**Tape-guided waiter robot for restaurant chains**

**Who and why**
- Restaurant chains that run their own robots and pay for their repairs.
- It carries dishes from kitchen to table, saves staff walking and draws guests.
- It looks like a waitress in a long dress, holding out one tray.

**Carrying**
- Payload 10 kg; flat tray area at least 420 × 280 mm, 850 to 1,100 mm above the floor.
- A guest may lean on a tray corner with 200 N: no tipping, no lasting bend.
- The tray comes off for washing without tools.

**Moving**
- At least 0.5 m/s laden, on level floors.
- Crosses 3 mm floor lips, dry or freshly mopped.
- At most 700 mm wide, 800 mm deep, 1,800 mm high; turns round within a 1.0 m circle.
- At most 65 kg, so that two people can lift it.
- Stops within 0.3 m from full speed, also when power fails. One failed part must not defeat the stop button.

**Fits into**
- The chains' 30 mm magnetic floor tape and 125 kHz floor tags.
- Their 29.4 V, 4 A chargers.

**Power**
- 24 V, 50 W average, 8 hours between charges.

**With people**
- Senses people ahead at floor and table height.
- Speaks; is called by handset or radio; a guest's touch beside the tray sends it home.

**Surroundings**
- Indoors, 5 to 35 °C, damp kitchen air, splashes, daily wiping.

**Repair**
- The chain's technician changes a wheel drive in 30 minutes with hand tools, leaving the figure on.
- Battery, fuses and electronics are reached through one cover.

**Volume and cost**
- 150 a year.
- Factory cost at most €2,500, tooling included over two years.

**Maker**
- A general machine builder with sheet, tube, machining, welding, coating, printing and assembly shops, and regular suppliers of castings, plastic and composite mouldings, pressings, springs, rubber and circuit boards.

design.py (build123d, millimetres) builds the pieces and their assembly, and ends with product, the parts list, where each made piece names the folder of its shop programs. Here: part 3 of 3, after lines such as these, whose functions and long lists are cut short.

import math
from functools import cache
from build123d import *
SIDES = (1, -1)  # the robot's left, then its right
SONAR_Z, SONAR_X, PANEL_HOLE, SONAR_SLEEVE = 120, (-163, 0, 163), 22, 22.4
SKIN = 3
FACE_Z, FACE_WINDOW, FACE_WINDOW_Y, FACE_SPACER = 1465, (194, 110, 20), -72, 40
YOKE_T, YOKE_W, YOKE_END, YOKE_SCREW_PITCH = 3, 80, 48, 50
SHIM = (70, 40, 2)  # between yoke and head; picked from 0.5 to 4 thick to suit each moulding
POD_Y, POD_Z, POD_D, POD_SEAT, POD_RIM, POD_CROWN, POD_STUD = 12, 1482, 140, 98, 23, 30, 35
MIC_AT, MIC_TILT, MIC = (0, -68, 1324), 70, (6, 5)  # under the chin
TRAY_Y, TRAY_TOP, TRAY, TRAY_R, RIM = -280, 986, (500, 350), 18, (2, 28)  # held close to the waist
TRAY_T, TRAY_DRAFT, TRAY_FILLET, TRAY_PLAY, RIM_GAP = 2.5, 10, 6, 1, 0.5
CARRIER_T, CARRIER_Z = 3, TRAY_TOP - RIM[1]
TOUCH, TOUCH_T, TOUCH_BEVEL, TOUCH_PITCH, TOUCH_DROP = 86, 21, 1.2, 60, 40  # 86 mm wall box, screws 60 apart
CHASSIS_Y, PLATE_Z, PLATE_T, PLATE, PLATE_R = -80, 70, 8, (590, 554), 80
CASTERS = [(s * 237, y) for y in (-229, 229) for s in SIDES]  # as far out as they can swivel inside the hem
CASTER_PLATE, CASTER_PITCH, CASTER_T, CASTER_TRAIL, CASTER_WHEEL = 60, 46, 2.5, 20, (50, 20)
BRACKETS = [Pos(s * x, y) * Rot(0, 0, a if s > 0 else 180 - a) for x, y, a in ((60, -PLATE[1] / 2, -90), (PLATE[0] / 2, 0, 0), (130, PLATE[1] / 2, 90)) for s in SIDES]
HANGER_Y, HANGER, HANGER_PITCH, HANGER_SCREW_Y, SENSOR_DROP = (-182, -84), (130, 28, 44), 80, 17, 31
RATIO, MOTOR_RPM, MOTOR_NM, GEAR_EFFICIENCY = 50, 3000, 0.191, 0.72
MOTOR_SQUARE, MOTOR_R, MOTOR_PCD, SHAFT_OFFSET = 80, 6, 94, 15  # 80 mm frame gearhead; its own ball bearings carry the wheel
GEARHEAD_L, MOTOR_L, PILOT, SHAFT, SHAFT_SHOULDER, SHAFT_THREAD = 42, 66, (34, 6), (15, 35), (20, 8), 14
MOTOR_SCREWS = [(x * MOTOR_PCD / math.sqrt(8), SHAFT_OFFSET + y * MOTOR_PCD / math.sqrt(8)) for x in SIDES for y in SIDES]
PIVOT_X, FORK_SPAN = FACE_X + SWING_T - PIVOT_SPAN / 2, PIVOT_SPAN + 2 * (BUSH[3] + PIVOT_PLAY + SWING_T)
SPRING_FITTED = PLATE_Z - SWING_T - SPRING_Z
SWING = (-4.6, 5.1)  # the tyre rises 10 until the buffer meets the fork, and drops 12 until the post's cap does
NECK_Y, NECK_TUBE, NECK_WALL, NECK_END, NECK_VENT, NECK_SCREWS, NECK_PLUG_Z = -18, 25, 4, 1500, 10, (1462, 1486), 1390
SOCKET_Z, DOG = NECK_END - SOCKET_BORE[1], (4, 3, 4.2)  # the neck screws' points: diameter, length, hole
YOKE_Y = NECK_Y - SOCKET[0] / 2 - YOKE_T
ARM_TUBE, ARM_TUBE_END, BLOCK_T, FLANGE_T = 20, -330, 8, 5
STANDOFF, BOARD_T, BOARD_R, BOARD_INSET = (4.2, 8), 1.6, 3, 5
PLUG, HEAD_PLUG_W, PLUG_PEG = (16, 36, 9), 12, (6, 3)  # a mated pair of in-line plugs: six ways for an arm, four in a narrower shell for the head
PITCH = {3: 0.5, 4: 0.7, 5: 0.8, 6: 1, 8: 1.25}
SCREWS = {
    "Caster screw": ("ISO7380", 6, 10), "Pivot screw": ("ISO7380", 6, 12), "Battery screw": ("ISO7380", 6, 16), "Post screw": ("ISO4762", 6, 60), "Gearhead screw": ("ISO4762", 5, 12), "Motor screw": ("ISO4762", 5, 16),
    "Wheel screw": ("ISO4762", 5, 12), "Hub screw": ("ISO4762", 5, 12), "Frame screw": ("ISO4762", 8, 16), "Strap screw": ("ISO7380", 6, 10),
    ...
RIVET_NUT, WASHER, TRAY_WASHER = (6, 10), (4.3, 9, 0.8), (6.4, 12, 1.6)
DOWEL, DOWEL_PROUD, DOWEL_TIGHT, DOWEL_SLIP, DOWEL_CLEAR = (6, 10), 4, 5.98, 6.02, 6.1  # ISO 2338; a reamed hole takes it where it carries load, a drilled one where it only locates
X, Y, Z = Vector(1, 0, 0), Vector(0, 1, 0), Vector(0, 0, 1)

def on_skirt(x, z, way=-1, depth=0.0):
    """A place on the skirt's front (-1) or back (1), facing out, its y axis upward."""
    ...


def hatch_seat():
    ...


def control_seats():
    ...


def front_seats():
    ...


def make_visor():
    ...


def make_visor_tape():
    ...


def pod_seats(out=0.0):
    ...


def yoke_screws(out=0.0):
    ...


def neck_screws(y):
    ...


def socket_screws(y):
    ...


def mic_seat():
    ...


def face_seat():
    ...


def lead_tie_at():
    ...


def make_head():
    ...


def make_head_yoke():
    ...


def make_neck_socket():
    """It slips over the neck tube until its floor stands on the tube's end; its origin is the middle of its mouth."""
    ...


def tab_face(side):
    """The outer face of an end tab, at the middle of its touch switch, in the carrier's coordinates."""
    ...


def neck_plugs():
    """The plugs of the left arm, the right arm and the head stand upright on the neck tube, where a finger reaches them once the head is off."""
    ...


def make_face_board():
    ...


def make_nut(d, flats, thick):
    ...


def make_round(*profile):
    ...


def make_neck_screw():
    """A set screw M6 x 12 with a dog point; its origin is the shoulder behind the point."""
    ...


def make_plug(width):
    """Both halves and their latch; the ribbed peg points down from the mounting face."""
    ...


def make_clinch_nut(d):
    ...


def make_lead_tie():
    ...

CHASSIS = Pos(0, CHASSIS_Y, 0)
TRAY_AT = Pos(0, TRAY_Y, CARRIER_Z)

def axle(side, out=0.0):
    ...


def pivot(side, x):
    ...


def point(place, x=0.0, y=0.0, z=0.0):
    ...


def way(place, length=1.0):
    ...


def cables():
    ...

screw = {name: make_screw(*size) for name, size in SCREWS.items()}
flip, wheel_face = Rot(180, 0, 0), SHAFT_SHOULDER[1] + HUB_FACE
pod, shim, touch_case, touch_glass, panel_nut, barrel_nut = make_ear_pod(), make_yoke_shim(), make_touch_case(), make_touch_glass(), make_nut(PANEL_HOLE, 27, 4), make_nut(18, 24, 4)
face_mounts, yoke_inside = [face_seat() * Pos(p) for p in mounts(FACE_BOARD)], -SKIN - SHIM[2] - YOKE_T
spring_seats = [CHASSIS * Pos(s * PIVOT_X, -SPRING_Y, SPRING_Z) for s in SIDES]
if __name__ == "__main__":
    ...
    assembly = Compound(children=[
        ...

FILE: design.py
        neck_plugs()[2] * make_plug(HEAD_PLUG_W),  # Head plug-1
        Pos() * make_head(),  # Head-1
        Pos() * make_visor_tape(),  # Visor tape-1
        Pos() * make_visor(),  # Visor-1
        mic_seat() * make_round((0, -MIC[1] - 0.3), (MIC[0] / 2, -MIC[1] - 0.3), (MIC[0] / 2, -0.3), (0, -0.3)),  # Microphone-1
        Pos() * make_head_yoke(),  # Head yoke-1
        Pos(lead_tie_at()) * make_lead_tie(),  # Lead tie-1
        *[p * flip * make_clinch_nut(3) for p in yoke_screws(yoke_inside)],  # Clinch nut
        *[p * shim for p in pod_seats(-SKIN - SHIM[2])],  # Yoke shim
        Pos(0, NECK_Y, SOCKET_Z) * make_neck_socket(),  # Neck socket-1
        *[p * screw["Yoke screw"] for p in socket_screws(YOKE_Y)],  # Yoke screw
        *[p * flip * make_clinch_nut(5) for p in pod_seats(yoke_inside)],  # Ear nut
        *[p * flip * make_nut(3, 5.5, FACE_SPACER) for p in face_mounts],  # Face spacer
        face_seat() * make_face_board(),  # Face board-1
        *[p * Pos(0, 0, -FACE_SPACER - YOKE_T) * flip * screw["Face screw"] for p in face_mounts],  # Face screw
        *[p * Pos(0, 0, BOARD_T) * screw["Face screw"] for p in face_mounts],  # Face screw
        *[p * screw["Head screw"] for p in yoke_screws()],  # Head screw
        *[p * make_neck_screw() for p in neck_screws(NECK_Y + NECK_TUBE / 2)],  # Neck screw
        *[p * pod for p in pod_seats()],  # Ear pod
        *[p * screw["Ear screw"] for p in pod_seats(POD_STUD)],  # Ear screw
    ])

    def copies(name, *numbers):
        return [f"{name}-{n}" for n in numbers]

    def run(name, first, last):
        return copies(name, *range(first, last + 1))

    def put(names, come_from=None, travel=40, **more):
        return {"put": [names] if isinstance(names, str) else names, **({"from": come_from, "travel": travel} if come_from else {}), **more}

    def thread(male, d, pitch, start, end):
        return {"male": male, "d": d, "pitch": pitch, "from": start, "to": end}

    def bought(name, grams, finish, **more):
        return {"bought": name, "grams": grams, "finish": finish, **more}

    RED, WHITE, BLACK = "#d3121a paint", "#f4f1f2 paint", "black paint"
    STEEL, STAINLESS, LIGHT, ALLOY = "mild steel S235", "stainless steel 304", "aluminium 5052-H32", "aluminium 6061-T6"
    MADE = {
        ("PA6", RED): ["Skirt", "Torso"], (LIGHT, RED): ["Hatch"], ("ABS", "#8e2f45 plastic"): ["Ear pod"], ("acrylic", "#0c2238 plastic"): ["Visor"],
        ("PA6", WHITE): ["Head", "Left upper arm", "Right upper arm", "Left forearm", "Right forearm"], ("ASA", WHITE): ["Left hand", "Right hand"],
        ("ABS", "black plastic"): ["Tray"], (STAINLESS, "stainless steel"): ["Tray carrier", "Tray rim", "Tray post"],
        (STEEL, BLACK): ["Base plate", "Frame foot", "Frame rail", "Mast", "Mast plate", "Neck tube", "Arm block", "Shoulder flange", "Shoulder beam"], ("ASA", "black plastic"): ["Neck collar"],
        ("structural steel S355", BLACK): ["Arm tube"],
        (STEEL, "zinc steel"): ["Left swing arm", "Right swing arm", "Pivot fork", "Skirt bracket", "Battery strap", "Battery post"], ("steel C45", "zinc steel"): ["Hub", "Pivot pin", "Spring post"],
        (ALLOY, "aluminium"): ["Neck socket"], (LIGHT, "aluminium"): ["Board panel", "Sensor hanger", "Speaker bracket", "Head yoke", "Yoke shim"],
        ("spring steel", "zinc steel"): ["Spring"], ("foam", "black foam"): ["Battery pad", "Palm pad"], ("FR4", "green plastic"): ["Controller board", "Power board", "Face board"]}
    MOTOR, GEARBOX = "brushless motor 24 V 60 W 3000 rpm with Hall sensors", "parallel-shaft gearbox 50:1, 80 mm frame, 15 mm shaft for 450 N across it"
    CASTER, TOUCH_SWITCH = "swivel castor 70 high, 50 mm polyurethane wheel, 60 x 60 plate", "touch exit switch 12 V, 86 x 86"
    WHEEL, WAIST_SCREW = "drive wheel 200 x 40, rubber tread vulcanised on an aluminium centre", "button head screw M4x10 with captive washer"
    panel_thread, sensor_threads = [thread(True, PANEL_HOLE, 1, (0, 0, 0), (0, 0, -14))], [thread(False, 4, PITCH[4], (s * HANGER_PITCH / 2, 0, 0), (s * HANGER_PITCH / 2, 0, -9)) for s in SIDES]
    pieces = {name: {"folder": name.lower().replace(" ", "_"), "material": material, "finish": finish} for (material, finish), names in MADE.items() for name in names}
    pieces |= {name: {"bought": f"{standard} M{d}x{length}"} for name, (standard, d, length) in SCREWS.items()}
    pieces |= {
        "Gearhead": bought(GEARBOX, 700, "aluminium", threads=[thread(False, 5, PITCH[5], (*p, a), (*p, b)) for p in MOTOR_SCREWS for a, b in ((0, -12), (-GEARHEAD_L, 12 - GEARHEAD_L))]),
        "Output shaft": bought(GEARBOX, 200, "steel", threads=[thread(False, 5, PITCH[5], (0, 0, SHAFT[1]), (0, 0, SHAFT[1] - SHAFT_THREAD))]),
        "Input pinion": bought(GEARBOX, 13, "steel"), "Motor stator": bought(MOTOR, 900, "#1c3f94 paint"), "Motor rotor": bought(MOTOR, 350, "steel"),
        "Wheel": bought(WHEEL, 630, "aluminium", material=ALLOY), "Tyre": bought(WHEEL, 310, "black rubber", material="rubber"),
        "Key": bought("parallel key DIN 6885 B 5x5x22", 4.3, "steel", material="steel C45"), "End washer": bought("shaft end washer 5.3 x 24 x 2.5", 8.4, "zinc steel", material="steel"),
        "Buffer": bought("hollow rubber buffer 12 x 20 x 30, 70 Shore A", 7, "black rubber", material="rubber"), "Dowel": {"bought": "ISO2338 6x10"}, "Pivot clip": {"bought": "DIN6799 8"}, "Standoff": {"bought": "STANDOFF M3x8"},
        "Clinch nut": {"bought": "CLINCH M3"}, "Ear nut": {"bought": "CLINCH M5"}, "Bracket nut": {"bought": "CLINCH M6"}, "Post nut": {"bought": "CLINCH M6"}, "Shell insert": {"bought": "INSERT M4x4"},
        "Waist screw": bought(WAIST_SCREW, 1.3, "zinc steel", material="steel", threads=[thread(True, 4, PITCH[4], (0, 0, 0), (0, 0, -SCREWS["Waist screw"][2]))]),
        "Waist washer": bought(WAIST_SCREW, 0.3, "zinc steel", material="steel"), "Tray washer": {"bought": "ISO7089 M6"},
        "Neck screw": bought("set screw with dog point ISO 4028 M6x12", 1.8, "blackened steel", material="steel", threads=[thread(True, 6, PITCH[6], (0, 0, 12 - DOG[1]), (0, 0, 0))]),
        "Visor tape": bought("double-sided acrylic foam tape 0.8 x 7", 3, "black foam", material="foam"),
        "Plug": bought("rubber-jacketed in-line plug and socket, 6 ways, with a mounting peg", 6, "black rubber", material="rubber"),
        "Head plug": bought("rubber-jacketed in-line plug and socket, 4 ways, with a mounting peg", 5, "grey rubber", material="rubber"),
        "Lead tie": bought("cable tie 2.5 x 100", 0.3, "black plastic", material="PA6", flexible=True),
        "Face spacer": bought("hexagon spacer M3 x 40, tapped both ends", 6, "brass", material="brass", threads=[thread(False, 3, PITCH[3], (0, 0, a), (0, 0, b)) for a, b in ((0, 10), (FACE_SPACER, FACE_SPACER - 10))]),
        "Rivet nut": bought("blind rivet nut M4, flush head", 1.2, "zinc steel", material="steel", threads=[thread(False, 4, PITCH[4], (0, 0, 0), (0, 0, -RIVET_NUT[1]))]),
        "Beam spacer": bought("plain steel spacer 14 x 8.4 x 27", 21, "steel", material=STEEL), "Arm spacer": bought("plain steel spacer 12 x 8 x 20", 10, "steel", material=STEEL),
        "Hem sleeve": bought("flanged compression limiter M6, 12 x 4.5", 5, "zinc steel", material="steel"),
        "Tab grommet": bought("rubber sleeve grommet 12 x 16 x 3", 0.6, "black rubber", material="rubber"), "Arm grommet": bought("rubber sleeve grommet 21 x 25 x 8", 2, "black rubber", material="rubber"),
        "Pivot bush": bought("flanged sintered bronze bush 10 x 14 x 6", 5, "bronze", material="sintered bronze"),
        "Caster plate": bought(CASTER, 90, "zinc steel"), "Caster fork": bought(CASTER, 70, "zinc steel"), "Caster wheel": bought(CASTER, 50, "grey rubber"),
        "Guide sensor": bought("magnetic guide sensor 12 V, 16 points, RS-232", 150, "black plastic", threads=sensor_threads),
        "Tag reader": bought("RFID tag reader 12 V 125 kHz", 130, "grey plastic", threads=sensor_threads),
        "Grommet": bought("rubber grommet 16 x 25 x 8", 3, "black rubber", material="rubber"), "Cable tie": bought("cable tie 4.8 x 370", 1.5, "black plastic", material="PA6", flexible=True),
        "Battery": bought("lithium battery pack 24 V 20 Ah with protection board, thermistor, 20 A fuse and XT60 socket", 4000, "#2a62b8 plastic"),
        "Motor driver": bought("brushless motor driver 24 V 8 A", 220, "dark grey paint"), "Voice module": bought("voice module 12 V with 5 W amplifier", 90, "grey plastic"),
        "Brake resistor": bought("wire-wound resistor 5.6 ohm 25 W in an aluminium case", 16, "aluminium"),
        "Radio": bought("433 MHz radio module 5 V", 30, "grey plastic"), "Loudspeaker": bought("loudspeaker 66 mm 4 ohm 5 W", 130, "black plastic"),
        "Microphone": bought("electret microphone 6 x 5", 0.3, "aluminium"), "Ultrasonic sensor": bought("ultrasonic sensor 5 V 40 kHz, 22 mm push-in", 15, "black plastic", material="rubber"),
        "Remote receiver": bought("infrared remote receiver 5 V, M22x1", 20, "chrome", threads=panel_thread), "Start button": bought("push button 5 V, M22x1, oval bezel 44 x 32", 30, "chrome", threads=panel_thread),
        "Stop button": bought("latching emergency stop button 24 V 3 A with two break contacts, 22 mm", 45, "red plastic", threads=panel_thread),
        "Main switch": bought("latching main switch 24 V 15 A, 22 mm", 35, "stainless steel", threads=panel_thread),
        "Charge socket": bought("keyed charge socket 30 V 5 A, 22 mm", 25, "stainless steel", threads=panel_thread),
        "Panel nut": bought("panel nut M22x1", 6, "brass", threads=[thread(False, PANEL_HOLE, 1, (0, 0, 0), (0, 0, 4))]),
        "Proximity switch": bought("infrared proximity switch 5 V, M18x1", 25, "black plastic", threads=[thread(True, 18, 1, (0, 0, 0), (0, 0, -25))]),
        "Barrel nut": bought("panel nut M18x1", 2, "black plastic", threads=[thread(False, 18, 1, (0, 0, 0), (0, 0, 4))]),
        "Touch switch case": bought(TOUCH_SWITCH, 120, "aluminium", threads=[thread(False, 4, PITCH[4], (s * TOUCH_PITCH / 2, 0, 0), (s * TOUCH_PITCH / 2, 0, 9)) for s in SIDES]),
        "Touch switch glass": bought(TOUCH_SWITCH, 20, "black plastic")}

    bodies, joints, couples, drives, stops, springs, joins, drive_steps, arm_steps = {"frame": ["Base plate-1"]}, [], [], [], [], [], [], [], []

    for n, s, side in ((1, 1, "left"), (2, -1, "right")):
        swing, out, pair, four = f"{side.title()} swing arm-1", s * X, (2 * n - 1, 2 * n), (4 * n - 3, 4 * n)
        one = lambda *names: [f"{name}-{n}" for name in names]
        bodies[f"{side} swing"] = [swing, *one("Gearhead", "Motor stator", "Spring post", "Buffer", "Post screw", "Post nut"), *copies("Pivot bush", *pair), *run("Gearhead screw", *four), *run("Motor screw", *four)]
        bodies[f"{side} wheel"] = [*one("Output shaft", "Key", "Hub", "End washer", "Hub screw", "Wheel", "Tyre"), *run("Wheel screw", *four)]
        bodies[f"{side} rotor"] = one("Motor rotor", "Input pinion")
        joints += [{"name": f"{side} suspension", "type": "hinge", "on": "frame", "moves": f"{side} swing", "at": pivot(s, PIVOT_X).position, "axis": -X, "range": SWING},
                   {"name": f"{side} wheel", "type": "hinge", "on": f"{side} swing", "moves": f"{side} wheel", "at": axle(s).position, "axis": X},
                   {"name": f"{side} rotor", "type": "hinge", "on": f"{side} swing", "moves": f"{side} rotor", "at": point(axle(s), 0, SHAFT_OFFSET, -GEARHEAD_L), "axis": X}]
        couples.append({"follows": f"{side} rotor", "drive": f"{side} wheel", "ratio": -RATIO, "between": one("Input pinion", "Output shaft"), "unit": True})
        # The gearhead's permissible 8 N m is the peak.
        drives.append({"joint": f"{side} wheel", "by": one("Motor stator", "Motor rotor"), "rated": round(MOTOR_NM * RATIO * GEAR_EFFICIENCY, 1), "peak": 8, "speed": MOTOR_RPM * 6 / RATIO, "brake": False})
        stops += [{"joint": f"{side} suspension", "at": at, "between": one(stop, "Pivot fork")} for at, stop in zip(SWING, ("Buffer", "Spring post"))]
        springs.append({"copy": f"Spring-{n}", "from": [f"{side} swing", spring_seats[n - 1].position], "to": ["frame", point(spring_seats[n - 1], z=SPRING_FITTED)]})
        # The gearhead's pinion is a push fit on the motor's shaft and is driven by its flat
        joins += [[*one("Input pinion", "Motor rotor"), "press"], [*one("Pivot clip", "Pivot pin"), "snap"], [*one("Buffer", "Spring post"), "press"], [*one("Post nut"), swing, "press"],
                  [*one("Arm block", "Arm tube"), "weld"], [*one("Shoulder flange", "Shoulder beam"), "weld"], [*one("Mast", "Frame rail"), "weld"], [f"Mast-{n}", "Mast plate-1", "weld"],
                  [*one("Arm grommet"), f"{side.title()} forearm-1", "press"]]
        for k in pair:
            joins += [[f"Pivot bush-{k}", swing, "press"], [f"Tray post-{k}", "Tray carrier-1", "weld"], [f"Palm pad-{n}", f"Tray post-{k}", "press"],
                      [f"Beam spacer-{k}", f"Shoulder beam-{n}", "weld"], [f"Arm spacer-{k}", f"Arm tube-{n}", "weld"],
                      [f"Dowel-{6 + k}", f"Arm block-{n}", "press"], [f"Rivet nut-{12 + k}", f"Mast-{n}", "crimp"]]
        joins += [[f"Frame rail-{n}", name, "weld"] for name in run("Frame foot", 1, 2)]
        drive_steps += [
            {"group": f"{side} drive", "steps": [
                put(swing), put(one("Post nut"), -Z), put(f"Pivot bush-{pair[0]}", out), put(f"Pivot bush-{pair[1]}", -out), put(one("Gearhead", "Output shaft", "Input pinion"), -out, 60),
                put(run("Gearhead screw", *four), out), put(one("Motor stator", "Motor rotor"), -out), put(run("Motor screw", *four), -out, 80), put(one("Key"), s * Y, 20),
                put(one("Hub"), out), put(one("End washer"), out), put(one("Hub screw"), out), put(one("Buffer"), Z, 60), put(one("Spring"), Z, 60), put(one("Pivot fork"), Z, 120),
                put(one("Pivot pin"), -out, 80), put(one("Pivot clip"), Z, 30), put(one("Spring post"), Z, 70), put(one("Post screw"), Z, 80), put(one("Wheel", "Tyre"), out, 50), put(run("Wheel screw", *four), out)]},
            put(f"@{side} drive", -Z, 220), put(run("Pivot screw", *four), -Z, 60)]
        fore, upper, hand = (5 * n - 4, 5 * n - 3), (5 * n - 2, 5 * n - 1), (5 * n,)
        joins += [[name, f"Arm tube-{n}", "crimp"] for name in copies("Rivet nut", *fore, *upper, *hand)] + [[f"Rivet nut-{10 + n}", f"Mast-{n}", "crimp"], [f"Tab grommet-{n}", "Tray carrier-1", "press"]]
        arm_steps += [
            {"group": f"{side} beam", "steps": [put(one("Shoulder beam")), put(one("Shoulder flange"), out), put(copies("Beam spacer", *pair), Z)]},
            {"group": f"{side} arm", "steps": [
                put(one("Arm tube")), put(one("Arm block"), -out), put(copies("Arm spacer", *pair), Z),
                put(copies("Rivet nut", *fore, *upper), -out), put(copies("Rivet nut", *hand), -Z), put(f"{side.title()} upper arm-1", path=[Y * 12 + Z * 12 - out * (BLOCK_T + 1), Z * 380]),
                put(f"{side.title()} forearm-1", path=[(Y + Z) * -7.5, Y * -420]), put(copies("Arm screw", *fore, *upper), -out, 60), put(run("Dowel", 2 * n + 5, 2 * n + 6), -out), put(f"@{side} beam", -out, 60),
                put(copies("Flange screw", *pair), -out), put(f"{side.title()} hand-1", -Y, 130), put(copies("Arm screw", *hand), -Z), put(one("Arm grommet"), Z, 20)]},
            put(f"@{side} arm", path=[Z * (DOWEL_PROUD + 1), out * 180]), put(copies("Shoulder screw", *pair), Z, 140)]
    casters = range(1, len(CASTERS) + 1)
    for n, (x, y) in zip(casters, CASTERS):
        bodies |= {f"caster fork {n}": [f"Caster fork-{n}"], f"caster wheel {n}": [f"Caster wheel-{n}"]}
        joints += [{"name": f"caster swivel {n}", "type": "hinge", "on": "frame", "moves": f"caster fork {n}", "at": point(CHASSIS, x, y, PLATE_Z - 9), "axis": Z},
                   {"name": f"caster wheel {n}", "type": "hinge", "on": f"caster fork {n}", "moves": f"caster wheel {n}", "at": point(CHASSIS, x, y + CASTER_TRAIL, CASTER_WHEEL[0] / 2), "axis": X}]
    # The frame and the arms are MIG welded, the tray's rim and posts TIG welded all round.
    # The visor's tape is cut through and renewed when the face board is changed; the battery pads are self-adhesive
    joins += [["Neck tube-1", "Mast plate-1", "weld"], ["Tray rim-1", "Tray carrier-1", "weld"], ["Tray-1", "Tray carrier-1", "rests"], ["Neck collar-1", "Torso-1", "rests"],
              ["Visor tape-1", "Head-1", "glue"], ["Visor-1", "Visor tape-1", "glue"], ["Microphone-1", "Head-1", "glue"]]
    # The battery does more than rest: its strap presses it into the pads with about 250 N, and posts and lips fence it in
    joins += [["Battery-1", name, "rests"] for name in run("Battery pad", 1, 2)]
    # Shell inserts are knurled and melted in, clinch nuts and standoffs are swaged, and the sensors' sleeves and the plugs' pegs are ribbed rubber
    for names, base, how in ((run("Standoff", 1, 10) + run("Clinch nut", 1, 12), "Board panel-1", "press"), (run("Clinch nut", 13, 16), "Speaker bracket-1", "press"),
                             *((run("Bracket nut", 2 * n - 1, 2 * n), f"Skirt bracket-{n}", "press") for n in range(1, 7)),
                             (run("Dowel", 1, 4), "Base plate-1", "press"), (run("Dowel", 5, 6), "Mast plate-1", "press"), (run("Plug", 1, 2) + ["Head plug-1"], "Neck tube-1", "press"), (run("Plug", 3, 4), "Tray carrier-1", "press"),
                             (run("Shell insert", 1, 4), "Skirt-1", "press"), (run("Shell insert", 5, 10), "Torso-1", "press"),
                             (run("Clinch nut", 17, 20) + run("Ear nut", 1, 2), "Head yoke-1", "press"), (run("Ultrasonic sensor", 1, 3), "Skirt-1", "press"),
                             (run("Battery pad", 1, 2), "Base plate-1", "glue"), (run("Cable tie", 1, 3), "Mast-1", "tie"), (["Lead tie-1"], "Head yoke-1", "tie")):
        joins += [[name, base, how] for name in names]

    # The loom is tied to the masts before the dress goes on, and ends at the plugs on the neck tube; each arm is wired on the bench, from its neck plug to its tray plug.
    # The shoulder screws are tightened last, through the neck, when the tray has drawn both arms into line about their dowels.
    order = [
        {"group": "frame", "steps": [put(run("Frame foot", 1, 2)), put(run("Frame rail", 1, 2), Z), put(run("Mast", 1, 2), Z), put("Mast plate-1", Z), put("Neck tube-1", Z),
                                     put(run("Dowel", 5, 6), Z), put(run("Rivet nut", 11, 12), -Y), put(run("Rivet nut", 13, 16), Y)]},
        put("Base plate-1"), put(run("Dowel", 1, 4), -Z), put("Grommet-1", Z),
        *(put([f"Caster {part}-{n}" for part in ("plate", "fork", "wheel")], -Z) for n in casters), put(run("Caster screw", 1, 16), -Z),
        put("@frame", Z, 150), put(run("Frame screw", 1, 4), -Z), *drive_steps,
        *(step for n, name in enumerate(("Guide sensor", "Tag reader"), 1) for step in (
            {"group": name, "steps": [put(f"Sensor hanger-{n}"), put(f"{name}-1", -Y), put(run("Sensor screw", 2 * n - 1, 2 * n), Y)]}, put(f"@{name}", -Z))), put(run("Hanger screw", 1, 4), -Z),
        {"group": "panel", "steps": [put("Board panel-1"), put(run("Standoff", 1, 10) + run("Clinch nut", 1, 12), -Y),
                                     put(["Controller board-1", "Power board-1", *run("Motor driver", 1, 2), "Voice module-1", "Radio-1", *run("Brake resistor", 1, 2)], Y), put(run("Board screw", 1, 10) + run("Unit screw", 1, 12), Y)]},
        put("@panel", Y, 250), put(run("Panel screw", 1, 4), Y),
        put(run("Battery post", 1, 2), Z), put(run("Battery screw", 1, 2), -Z), put(run("Battery pad", 1, 2), Z), put("Battery-1", Z, 170),
        put("Battery strap-1", Z), put(run("Strap screw", 1, 2), Z),
        {"group": "speaker bracket", "steps": [put("Speaker bracket-1"), put(run("Clinch nut", 13, 16), Y)]},
        put("@speaker bracket", -Y), put(run("Mast screw", 1, 2), -Y), put("Loudspeaker-1", -Y), put(run("Speaker screw", 1, 4), -Y), put(run("Cable tie", 1, 3), in_place="tied"),
        {"group": "torso", "steps": [put("Torso-1"), put(run("Shell insert", 5, 10), -Z)]},
        *({"group": f"bracket {n}", "steps": [put(f"Skirt bracket-{n}"), put(run("Bracket nut", 2 * n - 1, 2 * n), Z)]} for n in range(1, 7)),
        {"group": "dress", "steps": [
            put("Skirt-1"), put(run("Shell insert", 1, 4), way(hatch_seat())),
            *(put(f"@bracket {n}", path=[point(b, -45) - b.position, Z * -80]) for n, b in enumerate(BRACKETS, 1)), put(run("Hem sleeve", 1, 6), -Z), put(run("Hem screw", 1, 6), -Z),
            *(put(f"Ultrasonic sensor-{n}", way(on_skirt(x, SONAR_Z))) for n, x in enumerate(SONAR_X, 1)),
            *(step for n, name, p in zip((4, 5), ("Start button-1", "Remote receiver-1"), front_seats()) for step in (put(name, way(p)), put(f"Panel nut-{n}", way(p, -1)))),
            put(["Stop button-1", "Main switch-1", "Charge socket-1"], way(control_seats()[0]), 50), put(run("Panel nut", 1, 3), way(control_seats()[0], -1)),
            put("@torso", Z), *(put([f"Waist screw-{n}", f"Waist washer-{n}"], -Z) for n in range(1, 7))]},
        put("@dress", Z, 1400), put(run("Skirt screw", 1, 6), -Z), *arm_steps,
        {"group": "carrier", "steps": [
            put("Tray carrier-1"), put("Tray rim-1", Z), put(run("Tray post", 1, 4), -Z), put(run("Palm pad", 1, 2), -Z), put(run("Plug", 3, 4), -Z),
            *(step for n, s in enumerate(SIDES, 1) for step in (put([f"Touch switch case-{n}", f"Touch switch glass-{n}"], way(tab_face(s))), put(run("Touch screw", 2 * n - 1, 2 * n), way(tab_face(s), -1)),
                                                         put(f"Tab grommet-{n}", way(tab_face(s), -1), 20))),
            put(run("Proximity switch", 1, 2), -Y, 50), put(run("Barrel nut", 1, 2), Y)]},
        put("@carrier", path=[Z * 30, Y * -320]), put(run("Tray washer", 1, 4), -Z), put(run("Tray screw", 1, 4), -Z, 70),
        put("Neck collar-1", Z, 200), *(put(name, way(p), 20) for name, p in zip(("Plug-1", "Plug-2", "Head plug-1"), neck_plugs())),
        {"group": "yoke", "steps": [
            put("Head yoke-1"), put(run("Clinch nut", 17, 18) + ["Ear nut-1"], -X), put(run("Clinch nut", 19, 20) + ["Ear nut-2"], X), put("Neck socket-1", Y, 100), put(run("Yoke screw", 1, 4), -Y),
            put(run("Face spacer", 1, 4), -Y), put(run("Face screw", 1, 4), Y, 100), put("Face board-1", -Y), put(run("Face screw", 5, 8), -Y)]},
        {"group": "head", "steps": [
            put("Head-1"), put("Microphone-1", way(mic_seat())), put("@yoke", -Y, 200), put(run("Yoke shim", 1, 2), -Y, 200), put(run("Head screw", 1, 2), X), put(run("Head screw", 3, 4), -X),
            put("Lead tie-1", in_place="tied"), put("Ear pod-1", X), put("Ear pod-2", -X), put("Ear screw-1", X, 60), put("Ear screw-2", -X, 60), put("Visor tape-1", -Y, 80), put("Visor-1", -Y, 80)]},
        put("@head", Z, 200), put(run("Neck screw", 1, 2), Y, 180), put("Tray-1", Z),
        put("Hatch-1", way(hatch_seat())), put(run("Hatch screw", 1, 4), way(hatch_seat()))]

    def travel(to, swivel):
        """The casters swing round to trail whenever the robot changes its direction."""
        return {"roll": to, **{f"caster swivel {n}": swivel for n in casters}}

    product = {
        "name": "Tray-carrying waiter robot",
        "yearly": 150,
        "pieces": pieces, "bodies": bodies, "joins": joins, "joints": joints, "couples": couples, "drives": drives, "stops": stops, "springs": springs,
        "rolls": {"along": -Y, "wheels": [["left wheel", "Tyre-1"], ["right wheel", "Tyre-2"], *([f"caster wheel {n}", f"Caster wheel-{n}"] for n in casters)]},
        "tools": [{"on": "Tray-1", "at": [0, TRAY_Y, CARRIER_Z + TRAY_T], "payload_kg": 10}],
        "carries": [{"on": ["Tray-1"], "newtons": 100}],
        # Rails: 24 V 20 Ah battery with its own 20 A fuse, 15 A fuse on the power board, main switch; battery minus is bonded to the frame at the power board. From there
        #   24 V 9 A through two 16 A stop relays in series to the two motor drivers, 3.8 A each rated and limited to 4.5 A, the gearhead's peak, and in braking to 120 N at the floor. Each coil has its own contact in the stop button.
        #   Either relay alone cuts the drivers off, and its rest contact lays both 5.6 ohm 25 W resistors across them, each on its own lead; at each start the controller closes them singly, and finds a stuck one on the drivers' rail.
        #   Ahead of both, 22 ohm charge the drivers until a third relay bridges them. Under 17 V the coils are cut, so that coasting motors cannot hold them in.
        #   So the brake is on without power: after the stop button, the main switch, a fuse or the battery's protection, the laden robot stops from the 0.5 m/s that the controller allows in about 0.14 m, or 0.27 m on one resistor.
        #   Switched off it can be pushed slowly against that brake. It has no holding brake, and is for level floors.
        #   24 V 1 A to the controller, whose converters give 12 V 1 A (guide sensor, tag reader, touch switches, voice module, face board) and 5 V 0.5 A (all other sensors, radio);
        #   29.4 V 4 A from the charge socket through its own fuse and diode to the battery; the controller reads the socket and doesn't drive while a charger is in.
        # Each motor's three phases and Hall sensors share one cable to its driver, and each driver has a lead to the controller for speed, direction, brake and pulses.
        # Plugs of different pin-outs differ in family or in number of ways, on the boards and on the neck tube. Loudspeaker and microphone go to the voice module; the table is called by infrared handset or by radio.
        "cables": cables(),
        "order": order,
        "show": [{"light": True, "seconds": 0.5}, {"move": travel(720, 0), "seconds": 2.3}, {"light": True, "seconds": 0.7}, {"move": travel(620, 180), "seconds": 0.6},
                 {"move": travel(-80, 180), "seconds": 2.2}, {"move": travel(0, 0), "seconds": 0.5}],
        "spec": {"size": [690, None, 1600], "grams": 61000, "volts": 24, "watts": 50, "run_hours": 8,
                 "loads": [{"on": "Tray rim-1", "newtons": 200, "way": -Z, "at": point(TRAY_AT, TRAY[0] / 2 - 1, TRAY_R - TRAY[1] / 2, RIM[1])}]},  # a guest leans on a corner
    }
